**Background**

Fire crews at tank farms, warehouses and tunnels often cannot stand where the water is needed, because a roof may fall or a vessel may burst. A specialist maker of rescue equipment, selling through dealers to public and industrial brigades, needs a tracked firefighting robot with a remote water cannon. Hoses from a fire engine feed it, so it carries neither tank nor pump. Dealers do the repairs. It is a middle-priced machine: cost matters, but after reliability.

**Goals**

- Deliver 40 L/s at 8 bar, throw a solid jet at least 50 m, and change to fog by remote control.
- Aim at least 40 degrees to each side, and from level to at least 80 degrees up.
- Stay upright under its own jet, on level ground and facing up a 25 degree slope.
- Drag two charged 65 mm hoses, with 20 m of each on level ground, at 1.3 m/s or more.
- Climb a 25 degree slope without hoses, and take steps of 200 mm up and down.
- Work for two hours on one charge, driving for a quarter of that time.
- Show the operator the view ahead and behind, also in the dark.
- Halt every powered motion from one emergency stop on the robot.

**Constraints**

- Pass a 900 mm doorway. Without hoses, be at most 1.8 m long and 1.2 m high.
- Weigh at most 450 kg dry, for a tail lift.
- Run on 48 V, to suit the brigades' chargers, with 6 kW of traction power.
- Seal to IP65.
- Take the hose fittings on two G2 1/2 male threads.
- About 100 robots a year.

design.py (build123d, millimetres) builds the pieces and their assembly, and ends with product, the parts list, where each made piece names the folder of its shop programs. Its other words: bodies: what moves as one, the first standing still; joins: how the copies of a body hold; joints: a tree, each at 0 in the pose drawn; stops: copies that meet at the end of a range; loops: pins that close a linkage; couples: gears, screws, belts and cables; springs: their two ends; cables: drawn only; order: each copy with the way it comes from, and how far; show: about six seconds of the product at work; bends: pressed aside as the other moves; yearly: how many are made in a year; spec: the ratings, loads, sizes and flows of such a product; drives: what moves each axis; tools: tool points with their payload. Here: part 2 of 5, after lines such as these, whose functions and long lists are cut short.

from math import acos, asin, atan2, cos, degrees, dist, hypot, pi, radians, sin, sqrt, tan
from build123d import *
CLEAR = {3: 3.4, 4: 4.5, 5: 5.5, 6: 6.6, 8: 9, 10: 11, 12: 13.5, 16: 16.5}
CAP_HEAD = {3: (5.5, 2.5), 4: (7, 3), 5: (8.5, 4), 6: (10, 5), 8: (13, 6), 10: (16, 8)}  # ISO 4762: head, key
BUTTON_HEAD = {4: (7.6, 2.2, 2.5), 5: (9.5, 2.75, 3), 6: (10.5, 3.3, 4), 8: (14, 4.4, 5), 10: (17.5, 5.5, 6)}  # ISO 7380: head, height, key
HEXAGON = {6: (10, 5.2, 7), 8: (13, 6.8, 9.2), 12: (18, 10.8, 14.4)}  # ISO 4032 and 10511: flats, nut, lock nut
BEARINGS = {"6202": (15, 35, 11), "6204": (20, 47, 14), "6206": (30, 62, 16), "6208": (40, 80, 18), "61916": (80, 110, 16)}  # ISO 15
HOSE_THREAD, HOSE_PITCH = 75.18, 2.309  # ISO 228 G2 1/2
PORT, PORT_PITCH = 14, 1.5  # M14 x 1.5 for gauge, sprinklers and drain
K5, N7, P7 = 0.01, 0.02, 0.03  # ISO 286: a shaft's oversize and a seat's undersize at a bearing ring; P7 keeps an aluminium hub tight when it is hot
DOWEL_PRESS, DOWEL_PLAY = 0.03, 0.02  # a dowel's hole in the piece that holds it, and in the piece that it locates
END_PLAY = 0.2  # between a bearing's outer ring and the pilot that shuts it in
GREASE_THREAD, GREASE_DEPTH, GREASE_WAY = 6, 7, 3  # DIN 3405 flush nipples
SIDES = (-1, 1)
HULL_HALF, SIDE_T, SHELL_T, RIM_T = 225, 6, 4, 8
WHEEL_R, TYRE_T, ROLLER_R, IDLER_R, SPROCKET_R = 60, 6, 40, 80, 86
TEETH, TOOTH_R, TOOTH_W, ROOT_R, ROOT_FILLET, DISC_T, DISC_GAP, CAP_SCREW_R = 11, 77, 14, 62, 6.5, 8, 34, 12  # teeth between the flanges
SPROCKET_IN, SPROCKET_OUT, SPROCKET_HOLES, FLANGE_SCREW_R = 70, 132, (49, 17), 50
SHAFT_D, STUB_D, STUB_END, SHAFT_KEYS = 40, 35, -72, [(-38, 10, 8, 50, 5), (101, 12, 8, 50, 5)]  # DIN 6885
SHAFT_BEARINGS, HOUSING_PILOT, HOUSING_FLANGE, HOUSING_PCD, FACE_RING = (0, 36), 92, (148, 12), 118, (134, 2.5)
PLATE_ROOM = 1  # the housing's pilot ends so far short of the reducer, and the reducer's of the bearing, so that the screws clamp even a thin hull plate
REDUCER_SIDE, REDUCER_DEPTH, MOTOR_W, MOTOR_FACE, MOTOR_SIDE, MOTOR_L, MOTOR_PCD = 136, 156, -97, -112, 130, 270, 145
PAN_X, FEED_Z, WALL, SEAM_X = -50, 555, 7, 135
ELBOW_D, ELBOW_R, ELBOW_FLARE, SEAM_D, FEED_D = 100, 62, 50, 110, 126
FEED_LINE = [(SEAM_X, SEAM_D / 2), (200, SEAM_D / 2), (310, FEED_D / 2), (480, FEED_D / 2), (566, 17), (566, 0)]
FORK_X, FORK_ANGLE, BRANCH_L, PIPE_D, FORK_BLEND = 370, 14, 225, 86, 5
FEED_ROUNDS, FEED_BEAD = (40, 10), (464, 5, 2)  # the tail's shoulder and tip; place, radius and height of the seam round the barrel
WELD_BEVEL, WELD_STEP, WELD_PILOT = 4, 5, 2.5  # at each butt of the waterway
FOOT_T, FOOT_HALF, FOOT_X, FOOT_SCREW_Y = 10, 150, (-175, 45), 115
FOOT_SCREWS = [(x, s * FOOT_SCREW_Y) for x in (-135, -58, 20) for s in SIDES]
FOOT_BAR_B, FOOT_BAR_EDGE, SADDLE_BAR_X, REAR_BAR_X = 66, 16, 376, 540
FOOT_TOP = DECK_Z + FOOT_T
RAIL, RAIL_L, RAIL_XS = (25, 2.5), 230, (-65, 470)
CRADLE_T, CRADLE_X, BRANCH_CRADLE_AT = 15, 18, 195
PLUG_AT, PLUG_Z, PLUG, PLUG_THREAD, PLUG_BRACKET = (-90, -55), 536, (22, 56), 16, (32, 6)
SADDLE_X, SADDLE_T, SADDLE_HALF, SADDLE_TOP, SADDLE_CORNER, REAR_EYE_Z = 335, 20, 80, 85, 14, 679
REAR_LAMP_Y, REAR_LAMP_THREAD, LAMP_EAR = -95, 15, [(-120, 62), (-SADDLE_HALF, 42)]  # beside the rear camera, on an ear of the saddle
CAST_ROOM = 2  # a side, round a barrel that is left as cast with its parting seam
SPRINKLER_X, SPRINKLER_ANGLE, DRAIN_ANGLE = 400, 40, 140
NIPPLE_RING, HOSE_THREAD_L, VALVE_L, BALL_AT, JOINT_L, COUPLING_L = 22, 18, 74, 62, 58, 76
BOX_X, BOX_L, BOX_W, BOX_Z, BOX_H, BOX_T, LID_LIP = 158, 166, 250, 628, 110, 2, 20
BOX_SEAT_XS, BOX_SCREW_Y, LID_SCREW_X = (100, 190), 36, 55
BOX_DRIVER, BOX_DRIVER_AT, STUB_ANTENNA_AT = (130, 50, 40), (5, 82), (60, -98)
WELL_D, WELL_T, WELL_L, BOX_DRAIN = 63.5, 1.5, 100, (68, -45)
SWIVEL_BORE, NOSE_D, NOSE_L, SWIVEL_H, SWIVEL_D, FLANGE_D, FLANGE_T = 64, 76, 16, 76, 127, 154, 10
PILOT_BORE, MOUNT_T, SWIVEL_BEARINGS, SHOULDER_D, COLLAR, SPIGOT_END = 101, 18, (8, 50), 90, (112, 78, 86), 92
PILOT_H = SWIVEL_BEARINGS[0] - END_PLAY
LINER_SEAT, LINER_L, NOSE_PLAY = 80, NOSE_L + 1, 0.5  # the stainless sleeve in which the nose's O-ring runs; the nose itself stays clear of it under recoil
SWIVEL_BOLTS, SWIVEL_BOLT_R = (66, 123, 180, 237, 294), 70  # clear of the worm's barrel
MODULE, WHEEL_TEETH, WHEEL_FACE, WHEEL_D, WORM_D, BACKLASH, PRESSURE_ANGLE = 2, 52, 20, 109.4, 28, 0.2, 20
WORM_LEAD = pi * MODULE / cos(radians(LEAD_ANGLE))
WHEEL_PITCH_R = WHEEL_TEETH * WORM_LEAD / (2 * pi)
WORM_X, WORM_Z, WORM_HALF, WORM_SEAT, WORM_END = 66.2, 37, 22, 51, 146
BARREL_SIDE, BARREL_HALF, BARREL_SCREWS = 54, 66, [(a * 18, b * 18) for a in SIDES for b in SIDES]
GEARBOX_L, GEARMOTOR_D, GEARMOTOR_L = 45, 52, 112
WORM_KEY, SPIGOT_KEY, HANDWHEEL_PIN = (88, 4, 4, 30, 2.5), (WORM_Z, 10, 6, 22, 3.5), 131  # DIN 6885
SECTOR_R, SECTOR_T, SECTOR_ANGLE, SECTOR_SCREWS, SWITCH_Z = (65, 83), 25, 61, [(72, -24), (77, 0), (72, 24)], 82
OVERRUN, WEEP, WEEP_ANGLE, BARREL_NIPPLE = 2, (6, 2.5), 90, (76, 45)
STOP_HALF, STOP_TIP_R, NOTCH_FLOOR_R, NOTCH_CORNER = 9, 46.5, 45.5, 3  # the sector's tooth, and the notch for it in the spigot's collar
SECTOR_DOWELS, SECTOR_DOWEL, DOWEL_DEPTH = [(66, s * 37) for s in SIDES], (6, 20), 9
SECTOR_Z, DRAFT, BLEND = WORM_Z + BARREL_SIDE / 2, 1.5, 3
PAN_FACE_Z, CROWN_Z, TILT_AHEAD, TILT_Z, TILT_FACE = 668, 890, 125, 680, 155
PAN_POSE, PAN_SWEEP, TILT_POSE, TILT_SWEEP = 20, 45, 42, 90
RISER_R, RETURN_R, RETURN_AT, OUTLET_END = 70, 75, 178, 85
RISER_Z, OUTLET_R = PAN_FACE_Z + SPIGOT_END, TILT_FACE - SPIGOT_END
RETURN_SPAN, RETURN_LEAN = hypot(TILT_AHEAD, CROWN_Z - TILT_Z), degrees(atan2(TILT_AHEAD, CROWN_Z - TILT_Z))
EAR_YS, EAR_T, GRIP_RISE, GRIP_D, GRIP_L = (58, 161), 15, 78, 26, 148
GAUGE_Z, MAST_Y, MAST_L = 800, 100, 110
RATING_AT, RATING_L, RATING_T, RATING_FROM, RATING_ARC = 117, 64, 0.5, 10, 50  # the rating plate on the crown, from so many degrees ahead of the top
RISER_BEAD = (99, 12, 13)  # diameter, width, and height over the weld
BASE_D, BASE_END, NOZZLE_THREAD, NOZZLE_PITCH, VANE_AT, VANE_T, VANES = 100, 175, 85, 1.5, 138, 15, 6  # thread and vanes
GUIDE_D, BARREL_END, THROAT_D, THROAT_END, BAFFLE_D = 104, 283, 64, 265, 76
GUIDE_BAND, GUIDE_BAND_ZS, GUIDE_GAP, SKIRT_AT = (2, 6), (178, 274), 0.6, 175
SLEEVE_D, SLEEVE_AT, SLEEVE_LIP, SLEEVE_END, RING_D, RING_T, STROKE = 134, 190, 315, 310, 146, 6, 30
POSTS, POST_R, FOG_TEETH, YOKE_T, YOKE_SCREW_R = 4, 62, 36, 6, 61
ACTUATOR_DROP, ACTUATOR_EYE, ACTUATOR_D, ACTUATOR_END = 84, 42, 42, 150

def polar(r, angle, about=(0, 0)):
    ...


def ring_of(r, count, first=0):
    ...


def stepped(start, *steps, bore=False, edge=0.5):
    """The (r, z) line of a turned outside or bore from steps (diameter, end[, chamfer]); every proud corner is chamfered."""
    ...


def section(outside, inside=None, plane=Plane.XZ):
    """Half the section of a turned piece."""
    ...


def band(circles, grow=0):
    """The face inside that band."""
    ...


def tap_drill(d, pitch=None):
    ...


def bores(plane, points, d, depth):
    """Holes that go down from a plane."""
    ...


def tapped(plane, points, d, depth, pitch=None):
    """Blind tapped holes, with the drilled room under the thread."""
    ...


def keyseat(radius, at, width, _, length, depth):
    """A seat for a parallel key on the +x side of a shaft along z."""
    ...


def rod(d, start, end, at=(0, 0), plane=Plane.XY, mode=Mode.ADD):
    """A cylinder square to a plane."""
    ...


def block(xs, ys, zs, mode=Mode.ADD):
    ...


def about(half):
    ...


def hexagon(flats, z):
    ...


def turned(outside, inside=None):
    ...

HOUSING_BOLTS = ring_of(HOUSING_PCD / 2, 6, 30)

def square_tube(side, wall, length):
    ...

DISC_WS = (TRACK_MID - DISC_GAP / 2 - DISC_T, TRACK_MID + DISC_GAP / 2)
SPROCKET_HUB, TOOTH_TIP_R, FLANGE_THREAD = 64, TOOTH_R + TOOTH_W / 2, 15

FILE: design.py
SPROCKET_LINE = (stepped(SPROCKET_IN, (SPROCKET_HUB, DISC_WS[0]), (2 * SPROCKET_R, DISC_WS[0] + DISC_T, 1), (2 * TOOTH_TIP_R + 1, DISC_WS[1], 0), (SPROCKET_HUB, SPROCKET_OUT)),
                 stepped(SPROCKET_IN, (SHAFT_D, SPROCKET_OUT, 1), bore=True))
FLANGE_SCREWS, SPROCKET_WINDOWS, CAP_SCREWS = ring_of(FLANGE_SCREW_R, 6), ring_of(SPROCKET_HOLES[0], 6, 30), ring_of(CAP_SCREW_R, 6, 30)
SPROCKET_CAP = stepped(0, (56, 6, 1))
SHAFT_SEAT, SHAFT_BEARING_B = BEARINGS["6208"][1:]
SHAFT_LIP = SHAFT_BEARINGS[1] + SHAFT_BEARING_B
SHAFT_END, CAP_SCREW_DEPTH = SPROCKET_OUT - 1, 16
DRIVE_SHAFT = stepped(STUB_END, (STUB_D - 0.02, SHAFT_BEARINGS[0] - 1, 1), (SHAFT_D + K5, SHAFT_BEARINGS[0] + SHAFT_BEARING_B, 1), (48, SHAFT_BEARINGS[1]),
                      (SHAFT_D + K5, SHAFT_LIP, 0), (SHAFT_D - 0.04, SHAFT_END, 1))
SEAL = (50, 72, 8)  # DIN 3760
SEAL_W = SHAFT_LIP + 3
SEAL_SLEEVE = stepped(SHAFT_LIP, (SEAL[0], SPROCKET_IN, 1)), stepped(SHAFT_LIP, (SHAFT_D + 0.05, SPROCKET_IN), bore=True)
SHAFT_HOUSING = (stepped(PLATE_ROOM - SIDE_T, (HOUSING_PILOT - 0.3, 0), (HOUSING_FLANGE[0], HOUSING_FLANGE[1], 1), (96, SEAL_W + SEAL[2] + 1, 1)),
                 stepped(PLATE_ROOM - SIDE_T, (SHAFT_SEAT - N7, SHAFT_LIP), (68, SEAL_W), (SEAL[1], SEAL_W + SEAL[2] + 1, 1), bore=True))
FACE_GROOVE = (FACE_RING[0] + FACE_RING[1], 3.4, 1.9)  # middle diameter, width, depth
HUB_KEYWAY = SHAFT_D / 2 + 3.3


def lug_pockets():
    """What lies round the teeth."""
    with BuildSketch(Plane.XY.offset(DISC_WS[1])) as teeth:
        Circle(ROOT_R)
        with PolarLocations(TOOTH_R - 12, TEETH, 180):
            SlotCenterToCenter(24, TOOTH_W)
        fillet([v for v in teeth.vertices() if abs(hypot(v.X, v.Y) - ROOT_R) < 0.01 and abs(v.Y) > 0.01], ROOT_FILLET)
    with BuildSketch(Plane.XY.offset(DISC_WS[1])) as pockets:
        Circle(SPROCKET_R)
        add(teeth.sketch_local, mode=Mode.SUBTRACT)
    return pockets.sketch


def make_sprocket():
    """Hub, inner flange and the teeth that push the track's lugs."""
    with BuildPart() as sprocket:
        revolve(section(*SPROCKET_LINE), Axis.Z)
        extrude(lug_pockets(), -DISC_GAP, mode=Mode.SUBTRACT)
        face = Plane.XY.offset(DISC_WS[1])
        bores(face, FLANGE_SCREWS, 8, FLANGE_THREAD)
        bores(face, FLANGE_SCREWS, tap_drill(8), DISC_GAP + DISC_T)
        bores(face, SPROCKET_WINDOWS, SPROCKET_HOLES[1], DISC_GAP + DISC_T)
        block((0, HUB_KEYWAY), about(SHAFT_KEYS[1][1] / 2), (SPROCKET_IN, SPROCKET_OUT), Mode.SUBTRACT)
    return sprocket.part


def make_sprocket_flange():
    with BuildPart() as flange:
        rod(2 * SPROCKET_R, 0, DISC_T)
        face = Plane.XY.offset(DISC_T)
        bores(face, [(0, 0)], SPROCKET_HUB + 0.4, DISC_T)
        bores(face, FLANGE_SCREWS, CLEAR[8], DISC_T)
        bores(face, SPROCKET_WINDOWS, SPROCKET_HOLES[1], DISC_T)
    return flange.part


def make_sprocket_cap():
    with BuildPart() as cap:
        revolve(section(SPROCKET_CAP), Axis.Z)
        bores(Plane.XY.offset(6), CAP_SCREWS, CLEAR[6], 6)
    return cap.part


def make_drive_shaft():
    with BuildPart() as shaft:
        revolve(section(DRIVE_SHAFT), Axis.Z)
        for d, key in zip((STUB_D, SHAFT_D), SHAFT_KEYS):
            extrude(keyseat(d / 2, *key), 10, mode=Mode.SUBTRACT)
        tapped(Plane.XY.offset(SHAFT_END), CAP_SCREWS, 6, CAP_SCREW_DEPTH)
    return shaft.part


def make_seal_sleeve():
    return turned(*SEAL_SLEEVE)


def make_shaft_housing():
    middle, width, depth = FACE_GROOVE
    with BuildPart() as housing:
        revolve(section(*SHAFT_HOUSING), Axis.Z)
        with BuildSketch():
            Circle((middle + width) / 2)
            Circle((middle - width) / 2, mode=Mode.SUBTRACT)
        extrude(amount=depth, mode=Mode.SUBTRACT)
        bores(Plane.XY.offset(HOUSING_FLANGE[1]), HOUSING_BOLTS, CLEAR[10], HOUSING_FLANGE[1])
    return housing.part


MOTOR_AXIS = Plane((0, 0, MOTOR_W), x_dir=(0, 1, 0), z_dir=(1, 0, 0))
MOTOR_SCREWS = ring_of(MOTOR_PCD / 2, 4, 45)
MOTOR_REAR, MOTOR_PLUG_W = MOTOR_FACE - MOTOR_L, MOTOR_W - MOTOR_SIDE / 2 - 12
MOTOR_PLUGS = (MOTOR_FACE - 105, MOTOR_FACE - 185, MOTOR_FACE - 215)  # power, brake, encoder


def make_reducer():
    with BuildPart() as case:
        with BuildSketch(Plane.XY.offset(-SIDE_T)):
            RectangleRounded(REDUCER_SIDE, REDUCER_SIDE, 14)
        extrude(amount=-REDUCER_DEPTH)
        rod(SHAFT_SEAT - 0.08, -SIDE_T, SHAFT_BEARINGS[0] - PLATE_ROOM)
        rod(104, MOTOR_FACE, -REDUCER_SIDE / 2, plane=MOTOR_AXIS)
        with BuildSketch(MOTOR_AXIS.offset(MOTOR_FACE)):
            RectangleRounded(MOTOR_SIDE, MOTOR_SIDE, 10)
        extrude(amount=16)
        rod(68, -SIDE_T - 1, 0, mode=Mode.SUBTRACT)
        rod(55.2, -140, 0, mode=Mode.SUBTRACT)
        rod(90.2, -45.1, -24.9, mode=Mode.SUBTRACT)
        rod(110.05, MOTOR_FACE, MOTOR_FACE + 5, plane=MOTOR_AXIS, mode=Mode.SUBTRACT)
        rod(40.2, MOTOR_FACE, 0, plane=MOTOR_AXIS, mode=Mode.SUBTRACT)
        rod(60.2, -60.1, -44.9, plane=MOTOR_AXIS, mode=Mode.SUBTRACT)
        bores(Plane.XY.offset(-SIDE_T), HOUSING_BOLTS, 10, 22)
        bores(MOTOR_AXIS.offset(MOTOR_FACE + 16), MOTOR_SCREWS, 8, 16)
    return case.part


def make_reducer_output():
    with BuildPart() as output:
        rod(55, -138, -8)
        rod(90, -45, -25)
        rod(STUB_D, STUB_END - 3, 0, mode=Mode.SUBTRACT)
        block((0, STUB_D / 2 + 3.3), about(SHAFT_KEYS[0][1] / 2), (STUB_END, 0), Mode.SUBTRACT)
    return output.part


def make_reducer_input():
    with BuildPart() as pinion:
        rod(40, MOTOR_FACE + 8, -28.5, plane=MOTOR_AXIS)
        rod(60, -60, -45, plane=MOTOR_AXIS)
        rod(22, MOTOR_FACE, MOTOR_FACE + 58, plane=MOTOR_AXIS, mode=Mode.SUBTRACT)
        block((MOTOR_FACE, MOTOR_FACE + 58), (0, 13.8), (MOTOR_W - 3, MOTOR_W + 3), Mode.SUBTRACT)
    return pinion.part


def make_motor():
    """A 130 frame servo motor with its brake and encoder under the end cover."""
    with BuildPart() as motor:
        with BuildSketch(MOTOR_AXIS.offset(MOTOR_FACE)):
            RectangleRounded(MOTOR_SIDE, MOTOR_SIDE, 10)
        extrude(amount=-12)
        with BuildSketch(MOTOR_AXIS.offset(MOTOR_FACE - 12)) as stator:
            Rectangle(MOTOR_SIDE, MOTOR_SIDE)
            chamfer(stator.vertices(), 38)
        extrude(amount=-(MOTOR_L - 52))
        rod(110, MOTOR_REAR, MOTOR_REAR + 40, plane=MOTOR_AXIS)
        rod(110, MOTOR_FACE, MOTOR_FACE + 4, plane=MOTOR_AXIS)
        for x, d in zip(MOTOR_PLUGS, (34, 18, 22)):
            rod(d, MOTOR_PLUG_W, MOTOR_W, (x, 0))
        rod(22.2, MOTOR_REAR + 20, MOTOR_FACE + 4, plane=MOTOR_AXIS, mode=Mode.SUBTRACT)
        rod(71, MOTOR_FACE - 160.1, MOTOR_FACE - 29.9, plane=MOTOR_AXIS, mode=Mode.SUBTRACT)
        bores(MOTOR_AXIS.offset(MOTOR_FACE), MOTOR_SCREWS, CLEAR[8], 12)
    return motor.part


def make_motor_rotor():
    with BuildPart() as rotor:
        rod(22, MOTOR_REAR + 22, MOTOR_FACE + 55, plane=MOTOR_AXIS)
        rod(70, MOTOR_FACE - 160, MOTOR_FACE - 30, plane=MOTOR_AXIS)
        block((MOTOR_FACE + 10, MOTOR_FACE + 50), (0, 13.5), (MOTOR_W - 3, MOTOR_W + 3))
    return rotor.part


def make_shaft_seal():
    inner, outer, wide = SEAL
    return turned([(outer / 2, 0), (outer / 2, wide)], [(outer / 2 - 2, 0), (outer / 2 - 2, wide - 3), (inner / 2 + 3, wide - 3), (inner / 2 + 3, 1), (inner / 2, 1), (inner / 2, wide)])


# ================================================================ standard parts
def socket_screw(d, length):
    head, key = CAP_HEAD[d]
    with BuildPart() as screw:
        revolve(section(stepped(-length, (d, 0, 0.4), (head, d, 0))[:-1] + [(head / 2, 0.9 * d), (head / 2 - 0.1 * d, d)]), Axis.Z)
        extrude(hexagon(key, d), -0.55 * d, mode=Mode.SUBTRACT)
    return screw.part


def button_screw(d, length):
    head, high, key = BUTTON_HEAD[d]
    with BuildPart() as screw:
        with BuildSketch(Plane.XZ):
            with BuildLine():
                Polyline((0.2 * head, high), (0, high), (0, -length), (d / 2 - 0.4, -length), (d / 2, 0.4 - length), (d / 2, 0), (head / 2, 0), (head / 2, 0.15 * high))
                ThreePointArc((head / 2, 0.15 * high), (0.37 * head, 0.68 * high), (0.2 * head, high))
            make_face()
        revolve(axis=Axis.Z)
        extrude(hexagon(key, high), -0.6 * high, mode=Mode.SUBTRACT)
    return screw.part


def hexagon_bolt(d, length):
    with BuildPart() as bolt:
        revolve(section(stepped(-length, (d, 0))[:-2] + [(d / 2, 0)]), Axis.Z)
        extrude(hexagon(HEXAGON[d][0], 0), 0.625 * d)
    return bolt.part


def nut(d, locking=False, flats=None, high=None):
    flats, high = flats or HEXAGON[d][0], high or HEXAGON[d][1]
    with BuildPart() as piece:
        extrude(hexagon(flats, 0), high)
        if locking:
            rod(0.94 * flats, high, HEXAGON[d][2])
        rod(d, 0, 30, mode=Mode.SUBTRACT)
    return piece.part


def washer(bore, outside, thick):
    return turned([(outside / 2, 0), (outside / 2, thick)], [(bore / 2, 0), (bore / 2, thick)])


def bearing(name):
    """The inner ring with its raceway, and the outer ring with its balls and seals."""
    bore, outside, wide = BEARINGS[name]
    race, land = bore / 2 + 0.16 * (outside - bore), outside / 2 - 0.16 * (outside - bore)
    raceway = [(race, 0.3 * wide), (race - 0.1 * wide, 0.4 * wide), (race - 0.1 * wide, 0.6 * wide), (race, 0.7 * wide)]
    balls = [(r + 0.05, z) for r, z in [(race, 0.3), *raceway, (race, wide - 0.3)]]
    return (turned([(race, 0), *raceway, (race, wide)], [(bore / 2, 0), (bore / 2, wide)]),
            turned([(outside / 2, 0), (outside / 2, wide)], [(land, 0), (land, 0.3), *balls, (land, wide - 0.3), (land, wide)]))


def o_ring(bore, cord):
    with BuildPart() as ring:
        Torus((bore + cord) / 2, cord / 2)
    return ring.part


def parallel_key(radius, at, width, high, length, depth):
    with BuildPart() as key:
        extrude(keyseat(radius, at, width, high, length, depth), high)
    return key.part


def make_grease_nipple():
    with BuildPart() as nipple:
        extrude(hexagon(7, 0), 3)
        rod(GREASE_THREAD, -5, 0)
        revolve(section([(0.8, 1.4), (2.4, 3)]), Axis.Z, mode=Mode.SUBTRACT)
    return nipple.part


def gland(size, cable):
    """A cable gland; its thread points to -z."""
    flats, high = {12: (15, 22), 20: (24, 30)}[size]
    with BuildPart() as piece:
        revolve(section([(size / 2, -8), (size / 2, 5.5), (0.55 * flats, 5.5), (0.55 * flats, high - 5), (size / 2, high)], [(cable / 2, -8), (cable / 2, high)]), Axis.Z)
        extrude(hexagon(flats, 0), 3.5)
        rod(cable, -8, high, mode=Mode.SUBTRACT)
    return piece.part


# ================================================================ waterway castings; each is parted on its own XY plane
MOUNT = Plane((0, 0, 0), x_dir=(1, 0, 0), z_dir=(0, 1, 0))  # a bend's outlet flange; the water leaves along +y
SWIVEL_SEAT, SWIVEL_BEARING_B = BEARINGS["61916"][1:]
PILOT_D = SWIVEL_SEAT - 0.05  # it centres the spigot's nose in the wear sleeve
PIPE_BORE, CORED_THROAT, PORT_BOSS = PIPE_D - 2 * WALL, 68, (26, PIPE_D / 2 + 7)
ELBOW_DROP = PAN_FACE_Z - FEED_Z
ELBOW_RUN = ((0, -MOUNT_T), (0, -1), [ELBOW_DROP - ELBOW_R - MOUNT_T, (90, ELBOW_R), SEAM_X - PAN_X - ELBOW_R - ELBOW_FLARE])
ELBOW_END = Plane((SEAM_X - PAN_X, -ELBOW_DROP, 0), x_dir=(0, 1, 0), z_dir=(1, 0, 0))
RETURN_RUN = ((0, -MOUNT_T), (0, -1), [RETURN_AT - TILT_FACE - MOUNT_T, (90, RETURN_R), RETURN_SPAN - 2 * RETURN_R, (90, RETURN_R)])
RETURN_TURN = 270 - RETURN_LEAN
SUMP_ANGLE, SUMP_BOSS = 225, (30, 10)  # low on the gooseneck, which is drained there against frost
SUMP = Plane((*polar(RETURN_R + PIPE_D / 2 + SUMP_BOSS[1], SUMP_ANGLE, (RETURN_R, TILT_FACE - RETURN_AT)), 0), x_dir=(0, 0, 1), z_dir=(*polar(1, SUMP_ANGLE), 0))
RISER_RUN = ((0, 0), (0, 1), [CROWN_Z - RISER_Z - RISER_R, (-90, RISER_R), RETURN_AT - RISER_R])
RISER_PORTS = [(0, GAUGE_Z - RISER_Z), (MAST_Y, CROWN_Z - RISER_Z)]
OUTLET_RUN = ((0, 0), (0, 1), [(-90, OUTLET_R), OUTLET_END - OUTLET_R])
BRANCHES = [Plane((FORK_X, 0, 0), x_dir=(0, 0, -1), z_dir=(*polar(1, s * FORK_ANGLE), 0)) for s in SIDES]
FEED_BORE = [(x, r - WALL) for x, r in FEED_LINE[:3]] + [(477, FEED_D / 2 - WALL), (550, 17), (556, 0)]
FEED_PORTS = [Plane((SPRINKLER_X, 0, 0), x_dir=(1, 0, 0), z_dir=(0, sin(radians(a)), cos(radians(a)))).offset(FEED_D / 2)
              for a in (-SPRINKLER_ANGLE, SPRINKLER_ANGLE, DRAIN_ANGLE)]


def pipe(run, d):
    """A round bar along straights and bends (angle, radius) in the XY plane."""
    start, way, legs = run
    with BuildPart() as bar:
        with BuildLine() as path:
            at, heading = Vector(start), Vector(way)
            for leg in legs:
                edge = JernArc(at, heading, leg[1], leg[0]) if isinstance(leg, tuple) else Line(at, at + heading * leg)
                at, heading = edge @ 1, edge % 1
        with BuildSketch(Plane((*start, 0), x_dir=(0, 0, 1), z_dir=(*way, 0))):
            Circle(d / 2)
        sweep(path=path.line)
    return bar.part


def round_about(plane, outside, mode=Mode.ADD, inside=None):
    """A body of revolution about a plane's normal."""
    revolve(section(outside, inside, Plane(plane.origin, x_dir=plane.x_dir, z_dir=-plane.y_dir)), Axis(plane.origin, plane.z_dir), mode=mode)


def end_of(at, along):
    """The plane of a pipe's end, facing out of it."""
    return Plane((*at, 0), x_dir=(0, 0, 1), z_dir=(*along, 0))


RISER_ENDS, OUTLET_ENDS = ([end_of((0, 0), (0, -1)), end_of(at, (1, 0))] for at in ((RETURN_AT, CROWN_Z - RISER_Z), (OUTLET_END, OUTLET_R)))
RETURN_END, FEED_FRONT = end_of((RETURN_SPAN, TILT_FACE - RETURN_AT), (0, 1)), end_of((SEAM_X, 0), (-1, 0))


def weld_end(d, at, way=1):
    """The (r, z) line of an end that is welded on: a bevel for the bead, and a pilot that centres it in the next piece and backs the root."""
    pilot = d / 2 - WELD_STEP - 0.1
    return [(d / 2, at - way * WELD_BEVEL), (d / 2 - WELD_BEVEL, at), (pilot, at), (pilot, at + way * WELD_PILOT)][::way]


def weld_pilot(end, d):
    """The same on a casting."""
    _, land, *pilot = weld_end(d, 0)
    round_about(end, pilot, inside=[(d / 2 - WALL, z) for _, z in pilot])
    round_about(end, [(d / 2 + 1, -WELD_BEVEL - 1), (d / 2 + 1, 0)], Mode.SUBTRACT, [land])


def weld_sockets(ends, d):
    for end in ends:
        bores(end, [(0, 0)], d - 2 * WELD_STEP, WELD_PILOT + 0.5)


def mount_back(pipe_d):
    """The cast back of an outlet flange."""
    return [(pipe_d / 2 - 2, -MOUNT_T - 4), (FLANGE_D / 2, -MOUNT_T)]


WEEP_RS = (LINER_SEAT / 2 + 5, FLANGE_D / 2 + WEEP[0])


def weep_slot(turn):
    with BuildSketch(MOUNT.offset(-WEEP[1])) as slot:
        with PolarLocations(sum(WEEP_RS) / 2, 1, WEEP_ANGLE - turn):
            SlotCenterToCenter(WEEP_RS[1] - WEEP_RS[0], WEEP[0])
    return slot.sketch


def mount_flange(pipe_d, turn):
    """The flange that a swivel housing is screwed to: pilot ring, a seat for the wear sleeve, five tapped holes, and a slot by which what passes the seal runs out."""
    pilot = PILOT_D / 2
    round_about(MOUNT, mount_back(pipe_d) + [(FLANGE_D / 2, 0), (pilot, 0), (pilot, PILOT_H)])
    round_about(MOUNT, [(CORED_THROAT / 2, -MOUNT_T - 5), (CORED_THROAT / 2, -LINER_L), (LINER_SEAT / 2, -LINER_L), (LINER_SEAT / 2, -0.5), (LINER_SEAT / 2 + 0.5, 0),
                        (PILOT_BORE / 2, 0), (PILOT_BORE / 2, PILOT_H)], Mode.SUBTRACT)
    bores(MOUNT, [polar(SWIVEL_BOLT_R, a - turn) for a in SWIVEL_BOLTS], 6, MOUNT_T + 4)
    extrude(weep_slot(turn), PILOT_H + WEEP[1], mode=Mode.SUBTRACT)


def elbow_outside():
    with BuildPart() as solid:
        add(pipe(ELBOW_RUN, ELBOW_D))
        round_about(ELBOW_END, [(ELBOW_D / 2, -ELBOW_FLARE), (SEAM_D / 2, 0)])
        round_about(MOUNT, mount_back(ELBOW_D) + [(FLANGE_D / 2, -1)])
        fillet([e for e in solid.edges() if -MOUNT_T - 4 < (e @ 0.5).Y < -MOUNT_T - 3], BLEND)
    return solid.part


def elbow_waterway():
    bore, neck = ELBOW_D - 2 * WALL, ELBOW_R - ELBOW_DROP
    with BuildPart() as room:
        add(pipe(((0, neck), ELBOW_RUN[1], ELBOW_RUN[2][1:]), bore))
        round_about(ELBOW_END, [(bore / 2, -ELBOW_FLARE), (SEAM_D / 2 - WALL, 0)])
        round_about(MOUNT, [(bore / 2, neck), (CORED_THROAT / 2, -MOUNT_T - 5), (CORED_THROAT / 2, 0)])
    return room.part


def return_waterway():
    neck = TILT_FACE - RETURN_AT
    with BuildPart() as room:
        add(pipe(((0, neck), RETURN_RUN[1], RETURN_RUN[2][1:]), PIPE_BORE))
        round_about(MOUNT, [(PIPE_BORE / 2, neck), (CORED_THROAT / 2, neck + 3), (CORED_THROAT / 2, 0)])
    return room.part


def make_base_elbow():
    with BuildPart() as elbow:
        add(elbow_outside())
        mount_flange(ELBOW_D, 0)
        add(elbow_waterway(), mode=Mode.SUBTRACT)
        weld_pilot(ELBOW_END, SEAM_D)
    return elbow.part


def return_outside():
    d, high = SUMP_BOSS
    with BuildPart() as solid:
        add(pipe(RETURN_RUN, PIPE_D))
        rod(d, -high - WALL, 0, plane=SUMP)
        fillet([e for e in solid.edges().filter_by(GeomType.BSPLINE) if ((e @ 0.5) - SUMP.origin).length < d], BLEND)
    return solid.part

def make_return_bend():
    with BuildPart() as bend:
        add(return_outside())
        mount_flange(PIPE_D, RETURN_TURN)
        add(return_waterway(), mode=Mode.SUBTRACT)
        weld_pilot(RETURN_END, PIPE_D)
        bores(SUMP, [(0, 0)], PORT, SUMP_BOSS[1] + WALL + 3)
    return bend.part


def riser_outside(boss_top):
    with BuildPart() as solid:
        add(pipe(RISER_RUN, PIPE_D))
        for at in RISER_PORTS:
            round_about(Plane((*at, 0)), [(PORT_BOSS[0] / 2 + 1.5, PIPE_D / 2 - 15), (PORT_BOSS[0] / 2 + 1.5 * (PORT_BOSS[1] - boss_top) / 22, boss_top)])
        fillet(solid.edges().filter_by(GeomType.BSPLINE), BLEND)
        outside, wide, at = RISER_BEAD
        with BuildSketch():
            with Locations((PIPE_D / 2, at)):
                SlotOverall(outside - PIPE_D, wide)
        revolve(axis=Axis.Y)
        fillet([e for e in solid.edges().filter_by(GeomType.CIRCLE) if abs(e.radius - PIPE_D / 2) < 0.01 and 0 < e.arc_center.Y < at + wide], BLEND - 1)
    return solid.part


def make_riser_bend():
    with BuildPart() as bend:
        add(riser_outside(PORT_BOSS[1]))
        add(pipe(RISER_RUN, PIPE_BORE), mode=Mode.SUBTRACT)
        weld_sockets(RISER_ENDS, PIPE_D)
        bores(Plane.XY.offset(PORT_BOSS[1]), RISER_PORTS, PORT, 20)
    return bend.part


def make_outlet_bend():
    with BuildPart() as bend:
        add(pipe(OUTLET_RUN, PIPE_D))
        add(pipe(OUTLET_RUN, PIPE_BORE), mode=Mode.SUBTRACT)
        weld_sockets(OUTLET_ENDS, PIPE_D)
    return bend.part


def forked(line, branch_d, length=BRANCH_L, rounds=()):
    """A barrel along x that forks into the two inlets."""
    with BuildPart() as fork:
        with BuildSketch() as half:
            Polygon((line[0][0], 0), *line, align=None)
            for corner, radius in zip(line[-3:], rounds):
                fillet(half.vertices().sort_by_distance(corner)[0], radius)
        revolve(axis=Axis.X)
        for branch in BRANCHES:
            rod(branch_d, 62, length, plane=branch)
    return fork.part


def feed_outside(length):
    at, radius, high = FEED_BEAD
    with BuildPart() as solid:
        add(forked(FEED_LINE, PIPE_D, length, FEED_ROUNDS))
        fillet(solid.edges().filter_by(GeomType.BSPLINE), FORK_BLEND)
        with Locations(Plane.YZ.offset(at)):
            Torus(FEED_D / 2 + high - radius, radius)
    return solid.part


def make_feed_body():
    with BuildPart() as body:
        add(feed_outside(BRANCH_L))
        add(forked(FEED_BORE, PIPE_BORE), mode=Mode.SUBTRACT)
        weld_sockets([FEED_FRONT], SEAM_D)
        weld_sockets([branch.offset(BRANCH_L) for branch in BRANCHES], PIPE_D)
        for port in FEED_PORTS:
            bores(port, [(0, 0)], PORT, WALL + 3)
    return body.part


NIPPLE = (weld_end(PIPE_D, 0, -1) + stepped(0, (PIPE_D, NIPPLE_RING, 1), (71.5, NIPPLE_RING + 4, 0), (HOSE_THREAD, NIPPLE_RING + HOSE_THREAD_L, 1.6))[2:],
          [(PIPE_BORE / 2, -WELD_PILOT), (31, 14), (31, NIPPLE_RING + HOSE_THREAD_L)])


def make_inlet_nipple():
    return turned(*NIPPLE)


# ================================================================ the monitor's feet; y runs up from the feed pipe's axis
STAND = FOOT_TOP - FEED_Z


def cradle(pipe_d, foot, top, lip):
    with BuildPart() as plate:
        with BuildSketch():
            Polygon((-foot / 2, STAND), (foot / 2, STAND), (top / 2, lip), (-top / 2, lip), align=None)
            Circle(pipe_d / 2, mode=Mode.SUBTRACT)
        extrude(amount=CRADLE_T)
    return plate.part


def make_elbow_cradle():
    return cradle(ELBOW_D, 170, 108, -22)


def make_branch_cradle():
    return cradle(PIPE_D, 76, 76, -30)


def make_elbow_keel():
    with BuildPart() as keel:
        with BuildSketch():
            Polygon((-95, STAND), (CRADLE_X - PAN_X, STAND), (CRADLE_X - PAN_X, -ELBOW_D / 2), (ELBOW_R, -ELBOW_D / 2), (ELBOW_R, 15), (-55, 15), align=None)
            with Locations((ELBOW_R, ELBOW_R)):
                Circle(ELBOW_R + ELBOW_D / 2, mode=Mode.SUBTRACT)
        extrude(amount=CRADLE_T)
    return keel.part


def make_plug_bracket():
    """Welded to the keel; it holds the socket into which the actuator's lead is plugged."""
    wide, thick = PLUG_BRACKET
    with BuildPart() as bracket:
        with BuildSketch():
            Circle(wide / 2)
            Rectangle(wide, -PLUG_AT[1] - CRADLE_T / 2, align=(Align.CENTER, Align.MIN))
        extrude(amount=thick)
        bores(Plane.XY.offset(thick), [(0, 0)], PLUG_THREAD + 0.4, thick)
    return bracket.part


SADDLE_CROWN = Plane((0, SADDLE_TOP, SADDLE_T / 2), x_dir=(1, 0, 0), z_dir=(0, 1, 0))
BOX_SEAT_TOP = Plane((0, BOX_Z - FEED_Z, CRADLE_T / 2), x_dir=(1, 0, 0), z_dir=(0, 1, 0))
BOX_SEAT_HOLES, SADDLE_THREAD, BOX_SEAT_THREAD = [(s * BOX_SCREW_Y, 0) for s in SIDES], 11, 13


def make_saddle():
    """The barrel passes freely, lies down in the bottom of the bore, and is welded round its lower half."""
    with BuildPart() as saddle:
        with BuildSketch() as plate:
            Polygon((-SADDLE_HALF, STAND), (SADDLE_HALF, STAND), (SADDLE_HALF, SADDLE_TOP), (LAMP_EAR[0][0], SADDLE_TOP), *LAMP_EAR, align=None)
            fillet(plate.vertices().group_by(Axis.Y)[-1], SADDLE_CORNER)
            with Locations((0, CAST_ROOM)):
                Circle(FEED_D / 2 + CAST_ROOM, mode=Mode.SUBTRACT)
        extrude(amount=SADDLE_T)
        tapped(SADDLE_CROWN, [(0, 0)], 8, SADDLE_THREAD)
        tapped(SADDLE_CROWN, [(REAR_LAMP_Y, 0)], 8, REAR_LAMP_THREAD)
    return saddle.part


def box_seat(pipe_r):
    with BuildPart() as seat:
        with BuildSketch():
            with Locations((0, 28)):
                Rectangle(108, BOX_Z - FEED_Z - 28, align=(Align.CENTER, Align.MIN))
            Circle(pipe_r, mode=Mode.SUBTRACT)
        extrude(amount=CRADLE_T)
        tapped(BOX_SEAT_TOP, BOX_SEAT_HOLES, 6, BOX_SEAT_THREAD)
    return seat.part


def make_front_box_seat():
    """It sits on the elbow's flare."""
    return box_seat(SEAM_D / 2 - (SEAM_D - ELBOW_D) / 2 * (SEAM_X - BOX_SEAT_XS[0] - CRADLE_T / 2) / ELBOW_FLARE)


def make_box_seat():
    return box_seat(SEAM_D / 2)


def make_foot_plate():
    with BuildPart() as plate:
        block(FOOT_X, about(FOOT_HALF), (0, FOOT_T))
        bores(Plane.XY.offset(FOOT_T), FOOT_SCREWS, CLEAR[8], FOOT_T)
    return plate.part


def make_foot_bar():
    with BuildPart() as bar:
        block((-FOOT_BAR_EDGE, FOOT_BAR_B - FOOT_BAR_EDGE), about(FOOT_HALF), (0, FOOT_T))
        bores(Plane.XY.offset(FOOT_T), [(0, s * FOOT_SCREW_Y) for s in SIDES], CLEAR[8], FOOT_T)
    return bar.part


def make_rail():
    return square_tube(*RAIL, RAIL_L)


# ================================================================ swivel
WORM_AXIS = Plane((WORM_X, 0, WORM_Z), x_dir=(-1, 0, 0), z_dir=(0, -1, 0))  # the gearmotor lies toward +z
WORM_SEAT_D, WORM_BEARING_B = BEARINGS["6202"][1:]
SWIVEL_LIP = SWIVEL_BEARINGS[1] + SWIVEL_BEARING_B
GRIP_BAND, BARREL_THREAD, SECTOR_THREAD, RIM_TURNED = 120, 12, 6, FLANGE_T + 2
# Only the upper bearing is pressed. The lower one slides in and out, so that the wheel, its key and the seals can be changed.
TIGHT_FROM = SWIVEL_BEARINGS[1] - 1
HOUSING_BORE = stepped(0, (SWIVEL_SEAT + 0.03, TIGHT_FROM, 1), (SWIVEL_SEAT - N7, SWIVEL_LIP, 0), (PILOT_BORE, SWIVEL_LIP + 1, 0), (SHOULDER_D + 0.4, SWIVEL_H, 1), bore=True)
NOSE_GROOVE, LIP_GROOVE, THREAD_RELIEF = (71, -11, -7), (85.4, 69.5, 73.5), (77.8, 6.5, 9)  # O-rings 71 x 3, squeezed 17% as it turns, and 85 x 3
WEAR_SLEEVE = (stepped(-LINER_L, (LINER_SEAT - 0.06, 0), edge=0.3),
               [(NOSE_D / 2 + 0.3, -LINER_L), (NOSE_D / 2, 0.3 - LINER_L), (NOSE_D / 2, -2), (NOSE_D / 2 + 0.8, 0)])
SPIGOT_D, RING_PITCH, RING_HOLES, RING_HOLE, LIMIT_THREAD = BEARINGS["61916"][0], 1.5, ring_of(44, 4), (3.5, 4), 9
LOCK_RING = stepped(1, (96, SWIVEL_BEARINGS[0] - 0.5), (89, SWIVEL_BEARINGS[0], 0)), stepped(1, (SPIGOT_D, SWIVEL_BEARINGS[0]), bore=True, edge=0)
SPIGOT = (stepped(-NOSE_L, (NOSE_D - NOSE_PLAY, 1, 1.5), (SPIGOT_D - 0.03, TIGHT_FROM, 1), (SPIGOT_D + K5, SWIVEL_LIP, 0), (SHOULDER_D, COLLAR[1], 0.3), (COLLAR[0], COLLAR[2], 0.5),
                  (PIPE_D, SPIGOT_END, 0))[:-1] + weld_end(PIPE_D, SPIGOT_END),
          [(SWIVEL_BORE / 2 + 1, -NOSE_L), (SWIVEL_BORE / 2, 1 - NOSE_L), (SWIVEL_BORE / 2, SPIGOT_END - 15), (PIPE_BORE / 2, SPIGOT_END + WELD_PILOT)])
LIMIT_BOLTS = [Plane((0, s * COLLAR[0] / 2, SWITCH_Z), x_dir=(1, 0, 0), z_dir=(0, s, 0)) for s in SIDES]  # each comes before its switch at one end of the sweep
NOTCH_END = PAN_SWEEP + OVERRUN + STOP_HALF
WHEEL_HUB, WHEEL_BORE = (SWIVEL_BEARINGS[0] + SWIVEL_BEARING_B, SWIVEL_BEARINGS[1]), SPIGOT_D + 0.03
WHEEL_BLANK = (stepped(WHEEL_HUB[0], (89, WORM_Z - WHEEL_FACE / 2), (WHEEL_D, WORM_Z + WHEEL_FACE / 2, 0), (89, WHEEL_HUB[1]), edge=0.3),
               stepped(WHEEL_HUB[0], (WHEEL_BORE, WHEEL_HUB[1]), bore=True))
WHEEL_KEYWAY = 42.8
WORM_JOURNAL, JOURNAL_D, WORM_SHAFT_D = WORM_SEAT + WORM_BEARING_B, BEARINGS["6202"][0] + K5, 11.97
WORM = stepped(-WORM_JOURNAL, (JOURNAL_D, -WORM_SEAT), (20, -WORM_HALF), (WORM_D + 2 * MODULE, WORM_HALF, 2), (20, WORM_SEAT), (JOURNAL_D, WORM_JOURNAL), (WORM_SHAFT_D, WORM_END))
WORM_ROOT_W = WORM_LEAD / 2 - 2.5 * MODULE * tan(radians(PRESSURE_ANGLE))
CAP_PLATE, CAP_SIDE, CAP_NOSE, WORM_PIN_HOLE = 6, 50, WORM_JOURNAL + END_PLAY - BARREL_HALF, 3.98
WORM_CAP = (stepped(CAP_NOSE, (WORM_SEAT_D - 0.14, 0), (64, CAP_PLATE)),
            [(14.5, CAP_NOSE), (14.5, -1.5), (0, -1.5), (0, CAP_PLATE)])


def swivel_casting(stock=0):
    """Flange, drum and worm barrel, drafted from the top of the flange."""
    lean, side = tan(radians(DRAFT)), BARREL_SIDE
    with BuildPart() as casting:
        revolve(section([(FLANGE_D / 2 + 0.8 * stock, -stock), (FLANGE_D / 2 + stock, FLANGE_T), (SWIVEL_D / 2, FLANGE_T),
                         (SWIVEL_D / 2 - (SWIVEL_H + stock - FLANGE_T) * lean, SWIVEL_H + stock)]), Axis.Z)
        with BuildSketch(Plane.XZ) as barrel:
            with Locations((WORM_X, WORM_Z)):
                Trapezoid(side + 2, side, 90 - DRAFT)
            fillet(barrel.vertices().group_by(Axis.Y)[-1], 6)
        extrude(amount=BARREL_HALF + stock, both=True)
        if stock:
            with BuildSketch(Plane.YZ):
                with Locations((0, WORM_Z)):
                    Trapezoid(2 * (BARREL_HALF + stock + side * lean), side, 90 - DRAFT)
            wedge = extrude(amount=FLANGE_D, mode=Mode.PRIVATE)
            add(extrude(barrel.sketch, FLANGE_D, both=True, mode=Mode.PRIVATE) & wedge)
        middles = {e: e @ 0.5 for e in casting.edges().filter_by(GeomType.LINE, reverse=True)}
        fillet([e for e, at in middles.items() if hypot(at.X, at.Y) < SWIVEL_D / 2 and FLANGE_T + 1 < at.Z < SECTOR_Z + 1], BLEND - 0.5)
    return casting.part


def make_swivel_housing():
    """Its gear room is packed with synthetic worm grease; worm cap and gearbox go on with flange sealant."""
    with BuildPart() as housing:
        add(swivel_casting())
        revolve(section([(70, SWIVEL_LIP), (70, SWIVEL_H)], [(GRIP_BAND / 2, SWIVEL_LIP), (GRIP_BAND / 2, SWIVEL_H)]), Axis.Z, mode=Mode.SUBTRACT)
        revolve(section([(FLANGE_D, 0), (FLANGE_D, RIM_TURNED)], [(FLANGE_D / 2, 0), (FLANGE_D / 2, RIM_TURNED)]), Axis.Z, mode=Mode.SUBTRACT)
        revolve(section(HOUSING_BORE), Axis.Z, mode=Mode.SUBTRACT)
        rod(WORM_SEAT_D - N7, -BARREL_HALF, BARREL_HALF, plane=WORM_AXIS, mode=Mode.SUBTRACT)
        for end in (WORM_AXIS.offset(BARREL_HALF), WORM_AXIS.reverse().offset(BARREL_HALF)):
            tapped(end, BARREL_SCREWS, 5, BARREL_THREAD)
        bores(Plane.XY.offset(FLANGE_T), [polar(SWIVEL_BOLT_R, a) for a in SWIVEL_BOLTS], CLEAR[6], FLANGE_T)
        tapped(Plane.XY.offset(SECTOR_Z), SECTOR_SCREWS, 4, SECTOR_THREAD)
        bores(Plane.XY.offset(SECTOR_Z), SECTOR_DOWELS, SECTOR_DOWEL[0] - DOWEL_PRESS, SECTOR_Z - WORM_Z)
        bores(Plane.XY.offset(SECTOR_Z), [BARREL_NIPPLE], GREASE_THREAD, GREASE_DEPTH)
        bores(Plane.XY.offset(SECTOR_Z), [BARREL_NIPPLE], tap_drill(GREASE_THREAD), SECTOR_Z - WORM_Z)
    return housing.part


def grooves(*cuts):
    for d, start, end in cuts:
        revolve(section([(d / 2 + 12, start), (d / 2 + 12, end)], [(d / 2, start), (d / 2, end)]), Axis.Z, mode=Mode.SUBTRACT)


def ring_sector(inner_r, outer_r, half):
    """A part of a ring, so many degrees to each side of +x."""
    with BuildSketch() as outline:
        with BuildLine():
            inner, outer = (CenterArc((0, 0), r, -half, 2 * half) for r in (inner_r, outer_r))
            Line(inner @ 0, outer @ 0)
            Line(inner @ 1, outer @ 1)
        make_face()
    return outline.sketch


def corners_at(sketch, r, half=180):
    return [v for v in sketch.vertices() if abs(hypot(v.X, v.Y) - r) < 0.01 and abs(degrees(atan2(v.Y, v.X))) < half]


def make_spigot():
    """The ends of the notch in its collar are the hard stops.

    It is welded into its bend as a plain round blank; seats, grooves, thread, keyseat, notch and tapped holes are cut in the weldment.
    """
    with BuildPart() as spigot:
        revolve(section(*SPIGOT), Axis.Z)
        grooves(NOSE_GROOVE, THREAD_RELIEF, LIP_GROOVE)
        extrude(keyseat(SPIGOT_D / 2, *SPIGOT_KEY), 5, mode=Mode.SUBTRACT)
        with BuildSketch(Plane.XY.offset(SWIVEL_H)) as notch:
            add(ring_sector(NOTCH_FLOOR_R, SECTOR_R[0], NOTCH_END))
            fillet(corners_at(notch, NOTCH_FLOOR_R), NOTCH_CORNER)
        extrude(amount=COLLAR[2] - SWIVEL_H, dir=(0, 0, 1), mode=Mode.SUBTRACT)
        for face in LIMIT_BOLTS:
            tapped(face, [(0, 0)], 5, LIMIT_THREAD)
    return spigot.part


def make_wear_sleeve():
    """It is set in retaining compound, and comes out warm when it is worn."""
    return turned(*WEAR_SLEEVE)


def make_lock_ring():
    with BuildPart() as ring:
        revolve(section(*LOCK_RING), Axis.Z)
        bores(Plane.XY.offset(1).reverse(), RING_HOLES, *RING_HOLE)
    return ring.part


def wheel_gap(off):
    """The gap on +x that the worm's thread sweeps, at a height off the wheel's middle plane."""
    def flank(r, side):
        def swept(turn):
            inward, along = WORM_X - r * cos(turn), r * sin(turn)
            half = (WORM_LEAD / 2 + BACKLASH) / 2 + (WORM_D / 2 - hypot(inward, off)) * tan(radians(PRESSURE_ANGLE))
            return turn - (along - side * half - WORM_LEAD * atan2(off, inward) / (2 * pi)) / WHEEL_PITCH_R
        return polar(r, side * degrees(max(side * swept(radians(k / 2)) for k in range(-50, 51))))

    root, over = WORM_X - sqrt((WORM_D / 2 + 1.25 * MODULE) ** 2 - off ** 2), WHEEL_D / 2 + 0.3
    with BuildSketch(Plane.XY.offset(WORM_Z + off)) as gap:
        with BuildLine():
            lower, upper = (ThreePointArc(*(flank(r, side) for r in (root, (root + over) / 2, over))) for side in SIDES)
            Line(lower @ 0, upper @ 0)
            Line(lower @ 1, upper @ 1)
        make_face()
    return gap.sketch


# The teeth wrap round the worm and touch it along lines. By DIN 3996, the rated 70 Nm press them with 235 MPa and the 120 Nm peak with 305, of the 425 that CuSn12 bears.
def make_worm_wheel():
    with BuildPart() as gap:
        loft([wheel_gap(k * (WHEEL_FACE + 1) / 4) for k in range(-2, 3)])
    with BuildPart() as wheel:
        revolve(section(*WHEEL_BLANK), Axis.Z)
        with Locations((0, 0, WORM_Z)):
            Torus(WORM_X, WORM_D / 2 - MODULE, rotation=(0, 0, 180 / WHEEL_TEETH), mode=Mode.SUBTRACT)
        with PolarLocations(0, WHEEL_TEETH):
            add(gap.part, mode=Mode.SUBTRACT)
        block((0, WHEEL_KEYWAY), about(SPIGOT_KEY[1] / 2), WHEEL_HUB, Mode.SUBTRACT)
    return wheel.part


def worm_groove():
    """One turn of the groove; it starts on +x, half a lead above a tooth."""
    root, over = WORM_D / 2 - 1.25 * MODULE, WORM_D / 2 + MODULE + 0.5
    wide = WORM_ROOT_W / 2 + (over - root) * tan(radians(PRESSURE_ANGLE))
    with BuildPart() as groove:
        with BuildLine() as path:
            Helix(WORM_LEAD, WORM_LEAD, WORM_D / 2, center=(0, 0, WORM_LEAD / 2))
        with BuildSketch(Plane.XZ):
            with Locations((0, WORM_LEAD / 2)):
                Polygon((root, -WORM_ROOT_W / 2), (over, -wide), (over, wide), (root, WORM_ROOT_W / 2), align=None)
        sweep(path=path.line, is_frenet=True)
    return groove.part


def make_worm():
    groove = worm_groove()
    with BuildPart() as worm:
        revolve(section(WORM), Axis.Z)
        for turn in range(-5, 4):
            with Locations((0, 0, turn * WORM_LEAD)):
                add(groove, mode=Mode.SUBTRACT)
        extrude(keyseat(6, *WORM_KEY), 4, mode=Mode.SUBTRACT)
        rod(WORM_PIN_HOLE, -7, 7, (0, HANDWHEEL_PIN), Plane.YZ, Mode.SUBTRACT)
    return worm.part


def make_worm_cap():
    with BuildPart() as cap:
        revolve(section(*WORM_CAP), Axis.Z)
        block(about(CAP_SIDE / 2), about(CAP_SIDE / 2), about(10), Mode.INTERSECT)
        bores(Plane.XY.offset(CAP_PLATE), BARREL_SCREWS, CLEAR[5], CAP_PLATE)
    return cap.part


SWITCHES = [Plane((*polar(SECTOR_R[1], s * PAN_SWEEP), SWITCH_Z - SECTOR_Z), x_dir=(*polar(1, s * PAN_SWEEP + 90), 0), z_dir=(*polar(1, s * PAN_SWEEP), 0)) for s in SIDES]
STOP_UNDERSIDE, STOP_ROOT = SWIVEL_H + 1 - SECTOR_Z, 8


def sector_outline():
    with BuildSketch() as outline:
        add(ring_sector(*SECTOR_R, SECTOR_ANGLE))
        add(ring_sector(STOP_TIP_R, SECTOR_R[0] + 1, STOP_HALF))
        fillet(corners_at(outline, SECTOR_R[0], STOP_HALF + 1), STOP_ROOT)
        fillet(corners_at(outline, STOP_TIP_R), NOTCH_CORNER)
    return outline.sketch


def make_switch_sector():
    """Its tooth stands in the spigot's notch and ends the sweep just past each switch, where the switch still sees its limit bolt.

    The motor's 120 Nm peak presses the tooth with 2.3 kN: 50 MPa on its flank, 35 at its root, and 45 across each of the two dowels.
    """
    with BuildPart() as sector:
        extrude(sector_outline(), SECTOR_T, dir=(0, 0, 1))
        rod(2 * SECTOR_R[0], 0, STOP_UNDERSIDE, mode=Mode.SUBTRACT)
        bores(Plane.XY.offset(SECTOR_T), SECTOR_SCREWS, CLEAR[4], SECTOR_T)
        bores(Plane.XY.offset(SECTOR_T), SECTOR_DOWELS, SECTOR_DOWEL[0] + DOWEL_PLAY, SECTOR_T)
        for face in SWITCHES:
            bores(face.offset(1), [(0, 0)], 8, SECTOR_R[1] - SECTOR_R[0] + 2)
    return sector.part


# ================================================================ grips and sprinkler mast
def make_grip_ear():
    with BuildPart() as ear:
        with BuildSketch():
            Polygon((-24, 30), (24, 30), (15, GRIP_RISE), (-15, GRIP_RISE), align=None)
            with Locations((0, GRIP_RISE)):
                Circle(15)
            Circle(PIPE_D / 2, mode=Mode.SUBTRACT)
        extrude(amount=EAR_T)
        bores(Plane.XY.offset(EAR_T), [(0, GRIP_RISE)], 10, EAR_T)
    return ear.part


def make_rating_plate():
    """Rolled to the crown; its front edge lies on the y axis."""
    with BuildPart() as plate:
        with BuildSketch(Plane.XZ):
            with Locations(Location((0, -PIPE_D / 2), 90 - RATING_ARC / 2)):
                add(ring_sector(PIPE_D / 2, PIPE_D / 2 + RATING_T, RATING_ARC / 2))
        extrude(amount=RATING_L / 2, both=True)
    return plate.part


GRIP = stepped(-EAR_T, (10, -2.5, 1), (7.8, 0, 0), (GRIP_D, GRIP_L, 2))
GRIP_GROOVES = [(GRIP_D - 3, z, z + 4) for z in range(18, GRIP_L - 10, 18)]
MAST = stepped(-12, (PORT, -2.5, 1), (11.8, 0, 0), (20, MAST_L)), stepped(-12, (8, MAST_L - 18), (PORT - PORT_PITCH, MAST_L), bore=True, edge=0)
MAST_THREAD = 14


def make_grip():
    with BuildPart() as grip:
        revolve(section(GRIP), Axis.Z)
        grooves(*GRIP_GROOVES)
    return grip.part


def make_sprinkler_mast():
    with BuildPart() as mast:
        revolve(section(*MAST), Axis.Z)
        bores(Plane.XY.offset(MAST_L), [(0, 0)], PORT, MAST_THREAD)
    return mast.part


# ================================================================ nozzle; z runs from the tilt axis to the mouth, x points down
BARREL_AT, VANE_SEAT = VANE_AT + VANE_T, VANE_AT - 0.4
BASE_THREAD_AT, BASE_THREAD_END, BASE_MOUTH = BARREL_AT + 4, BASE_END - 9, 90
BASE_RING, SLEEVE_GROOVE = (85.1, BASE_END - 4, BASE_END), (98.7, 246, 250)  # O-rings 85 x 3 and 98 x 3; the sliding one is squeezed 12%
BAND_GROOVES = [(GUIDE_D - 2 * GUIDE_BAND[0] - 0.1, z, z + GUIDE_BAND[1]) for z in GUIDE_BAND_ZS]
NOZZLE_BASE = ([*weld_end(PIPE_D, OUTLET_END, -1), (PIPE_D / 2, OUTLET_END + 10), (BASE_D / 2, OUTLET_END + 40), (BASE_D / 2, BASE_END - 1), (BASE_D / 2 - 1, BASE_END)],
               [(PIPE_BORE / 2, OUTLET_END - WELD_PILOT), (PIPE_BORE / 2, VANE_SEAT), (41, VANE_SEAT), (41, BARREL_AT - 1), (43, BARREL_AT - 1), (43, BASE_THREAD_AT),
                (NOZZLE_THREAD / 2, BASE_THREAD_AT), (NOZZLE_THREAD / 2, BASE_THREAD_END), (BASE_MOUTH / 2, BASE_THREAD_END),
                (BASE_MOUTH / 2, BASE_END - 0.5), (BASE_MOUTH / 2 + 0.5, BASE_END)])
NOZZLE_BARREL = (stepped(BARREL_AT, (NOZZLE_THREAD, BASE_RING[1] - 2, 1.3), (BASE_MOUTH - 0.1, BASE_END), (GUIDE_D - GUIDE_GAP, BARREL_END)),
                 [(PIPE_BORE / 2, BARREL_AT), (PIPE_BORE / 2, THROAT_END - 36), (THROAT_D / 2, THROAT_END - 6), (THROAT_D / 2, THROAT_END),
                  (THROAT_D / 2 + BARREL_END - THROAT_END, BARREL_END)])
BAFFLE = [(5, VANE_AT), (6, VANE_AT + 1), (6, BARREL_AT - 3), (4.7, BARREL_AT - 3), (4.7, BARREL_AT), (9, BARREL_AT), (9, THROAT_END - 15),
          (BAFFLE_D / 2 - 1, BARREL_END - 5), (BAFFLE_D / 2, BARREL_END - 4), (BAFFLE_D / 2, BARREL_END - 1), (BAFFLE_D / 2 - 1, BARREL_END)]
SPANNER_HOLES, SPANNER_HOLE, SLEEVE_THREAD = [(-15, 0), (15, 0)], (6, 5), 12
YOKE_BORE, MOUTH_D, TOOTH_GAP, TOOTH_H = 111, 112, 5, 8
TEETH_END = SLEEVE_LIP + TOOTH_H
# The baffle spreads the water as a 90 degree cone. Run out, the sleeve's closed bore turns the cone into a jet.
# Drawn back, the teeth stand in the cone, ahead of the guard ring, and break it into fog.
SLEEVE = (stepped(SKIRT_AT, (YOKE_BORE - 0.4, SLEEVE_AT), (SLEEVE_D, SLEEVE_END, 1), (MOUTH_D - 0.4, TEETH_END)),
          [(GUIDE_D / 2 + 1, SKIRT_AT), (GUIDE_D / 2, SKIRT_AT + 3), (GUIDE_D / 2, SLEEVE_LIP), (GUIDE_D / 2 + 2, TEETH_END)])
POST_PLACES, YOKE_SCREWS = ring_of(POST_R, POSTS, 45), ring_of(YOKE_SCREW_R, 4, 45)
NOTCH_H, NOTCH_W, NOTCH_HALF = 24, 16, 28
TOOTH_GAPS = ring_of((GUIDE_D + MOUTH_D) / 4, FOG_TEETH, 180 / FOG_TEETH)
YOKE_AT, LUG_T, EYE_T = SLEEVE_AT - YOKE_T, 10, 10


def make_nozzle_base():
    return turned(*NOZZLE_BASE)


def make_nozzle_barrel():
    with BuildPart() as barrel:
        revolve(section(*NOZZLE_BARREL), Axis.Z)
        grooves(SLEEVE_GROOVE, BASE_RING, *BAND_GROOVES)
    return barrel.part


def make_guide_band():
    """The sleeve slides on two of these, and never touches the barrel."""
    bore, (thick, wide) = BAND_GROOVES[0][0], GUIDE_BAND
    with BuildPart() as tape:
        add(washer(bore, bore + 2 * thick, wide - 0.2))
        block(about(1), (0, GUIDE_D), (0, wide), Mode.SUBTRACT)
    return tape.part


def make_vane_ring():
    with BuildPart() as vanes:
        with BuildSketch():
            Circle(40.8)
            Circle(PIPE_BORE / 2 - 2, mode=Mode.SUBTRACT)
            with PolarLocations(20, VANES):
                Rectangle(36, 6)
            Circle(12)
        extrude(amount=VANE_T)
        bores(Plane.XY.offset(VANE_T), [(0, 0)], 12, VANE_T)
    return vanes.part


def make_baffle():
    with BuildPart() as baffle:
        revolve(section(BAFFLE), Axis.Z)
        bores(Plane.XY.offset(BAFFLE[-1][1]), SPANNER_HOLES, *SPANNER_HOLE)
    return baffle.part


def sleeve_notches():
    """The gaps between the posts that carry the guard ring; they leave the bore closed."""
    with BuildLine() as middle:
        CenterArc((0, 0), SLEEVE_D / 2, -NOTCH_HALF, 2 * NOTCH_HALF)
    with BuildSketch(Plane.XY.offset(SLEEVE_END)) as notches:
        with PolarLocations(0, POSTS):
            SlotArc(middle.edge(), NOTCH_W)
    return notches.sketch


def make_spray_sleeve():
    notches = sleeve_notches()
    with BuildPart() as sleeve:
        revolve(section(*SLEEVE), Axis.Z)
        extrude(notches, NOTCH_H, dir=(0, 0, -1), mode=Mode.SUBTRACT)
        bores(Plane.XY.offset(TEETH_END), TOOTH_GAPS, TOOTH_GAP, TOOTH_H)
        tapped(Plane.XY.offset(SLEEVE_END), POST_PLACES, 5, SLEEVE_THREAD)
        tapped(Plane.XY.offset(SLEEVE_AT).reverse(), YOKE_SCREWS, 5, SLEEVE_THREAD)
    return sleeve.part


def make_guard_ring():
    with BuildPart() as ring:
        with BuildSketch():
            Circle(RING_D / 2)
            Circle(MOUTH_D / 2, mode=Mode.SUBTRACT)
        extrude(amount=RING_T)
        bores(Plane.XY.offset(RING_T), POST_PLACES, CLEAR[5], RING_T)
    return ring.part


def make_sleeve_yoke():
    with BuildPart() as yoke:
        with BuildSketch():
            add(band([(0, 0, SLEEVE_D / 2), (ACTUATOR_DROP, 0, 18)]))
            Circle(YOKE_BORE / 2, mode=Mode.SUBTRACT)
        extrude(amount=YOKE_T)
        bores(Plane.XY.offset(YOKE_T), YOKE_SCREWS, CLEAR[5], YOKE_T)
        bores(Plane.XY.offset(YOKE_T), [(ACTUATOR_DROP, 0)], 8.4, YOKE_T)
    return yoke.part


def make_actuator_lug():
    """Welded under the nozzle base; x points down and y toward the mouth."""
    root, back = PIPE_D / 2 + 3, ACTUATOR_DROP - ACTUATOR_D / 2 - 3
    with BuildPart() as lug:
        with BuildSketch():
            Polygon((PIPE_D / 2, OUTLET_END + 10), (BASE_D / 2, OUTLET_END + 40), (back, OUTLET_END + 35), (back, ACTUATOR_EYE + 16), (ACTUATOR_DROP, ACTUATOR_EYE + 16),
                    (ACTUATOR_DROP, ACTUATOR_EYE - 16), (root + 8, ACTUATOR_EYE - 16), (root, ACTUATOR_EYE), (root, OUTLET_END), align=None)
            with Locations((ACTUATOR_DROP, ACTUATOR_EYE)):
                Circle(16)
        extrude(amount=LUG_T, dir=(0, 0, 1))
        bores(Plane.XY.offset(LUG_T), [(ACTUATOR_DROP, ACTUATOR_EYE)], 8, LUG_T)
    return lug.part


# ================================================================ control box, trays and brackets
BOX_ACROSS = [(-BOX_W / 2, BOX_H), (-BOX_W / 2, 0), (BOX_W / 2, 0), (BOX_W / 2, BOX_H)]
LID_HALF = BOX_W / 2 + BOX_T + 0.2
LID_LINE = [(-LID_HALF, BOX_T - LID_LIP), (-LID_HALF, BOX_T), (LID_HALF, BOX_T), (LID_HALF, BOX_T - LID_LIP)]
LID_SCREW_DROP, CLINCH_HOLE, MOTOR_HOLE = 10, 5.4, WELL_D - 2 * WELL_T
BOX_MOTOR = (-BARREL_HALF - GEARBOX_L / 2, PAN_FACE_Z + WORM_Z - BOX_Z)
BOX_SCREWS = [(x - BOX_X, s * BOX_SCREW_Y) for x in BOX_SEAT_XS for s in SIDES]
BOX_DRIVER_SCREWS = [(BOX_DRIVER_AT[0] + s * (BOX_DRIVER[0] / 2 - 6), BOX_DRIVER_AT[1]) for s in SIDES]
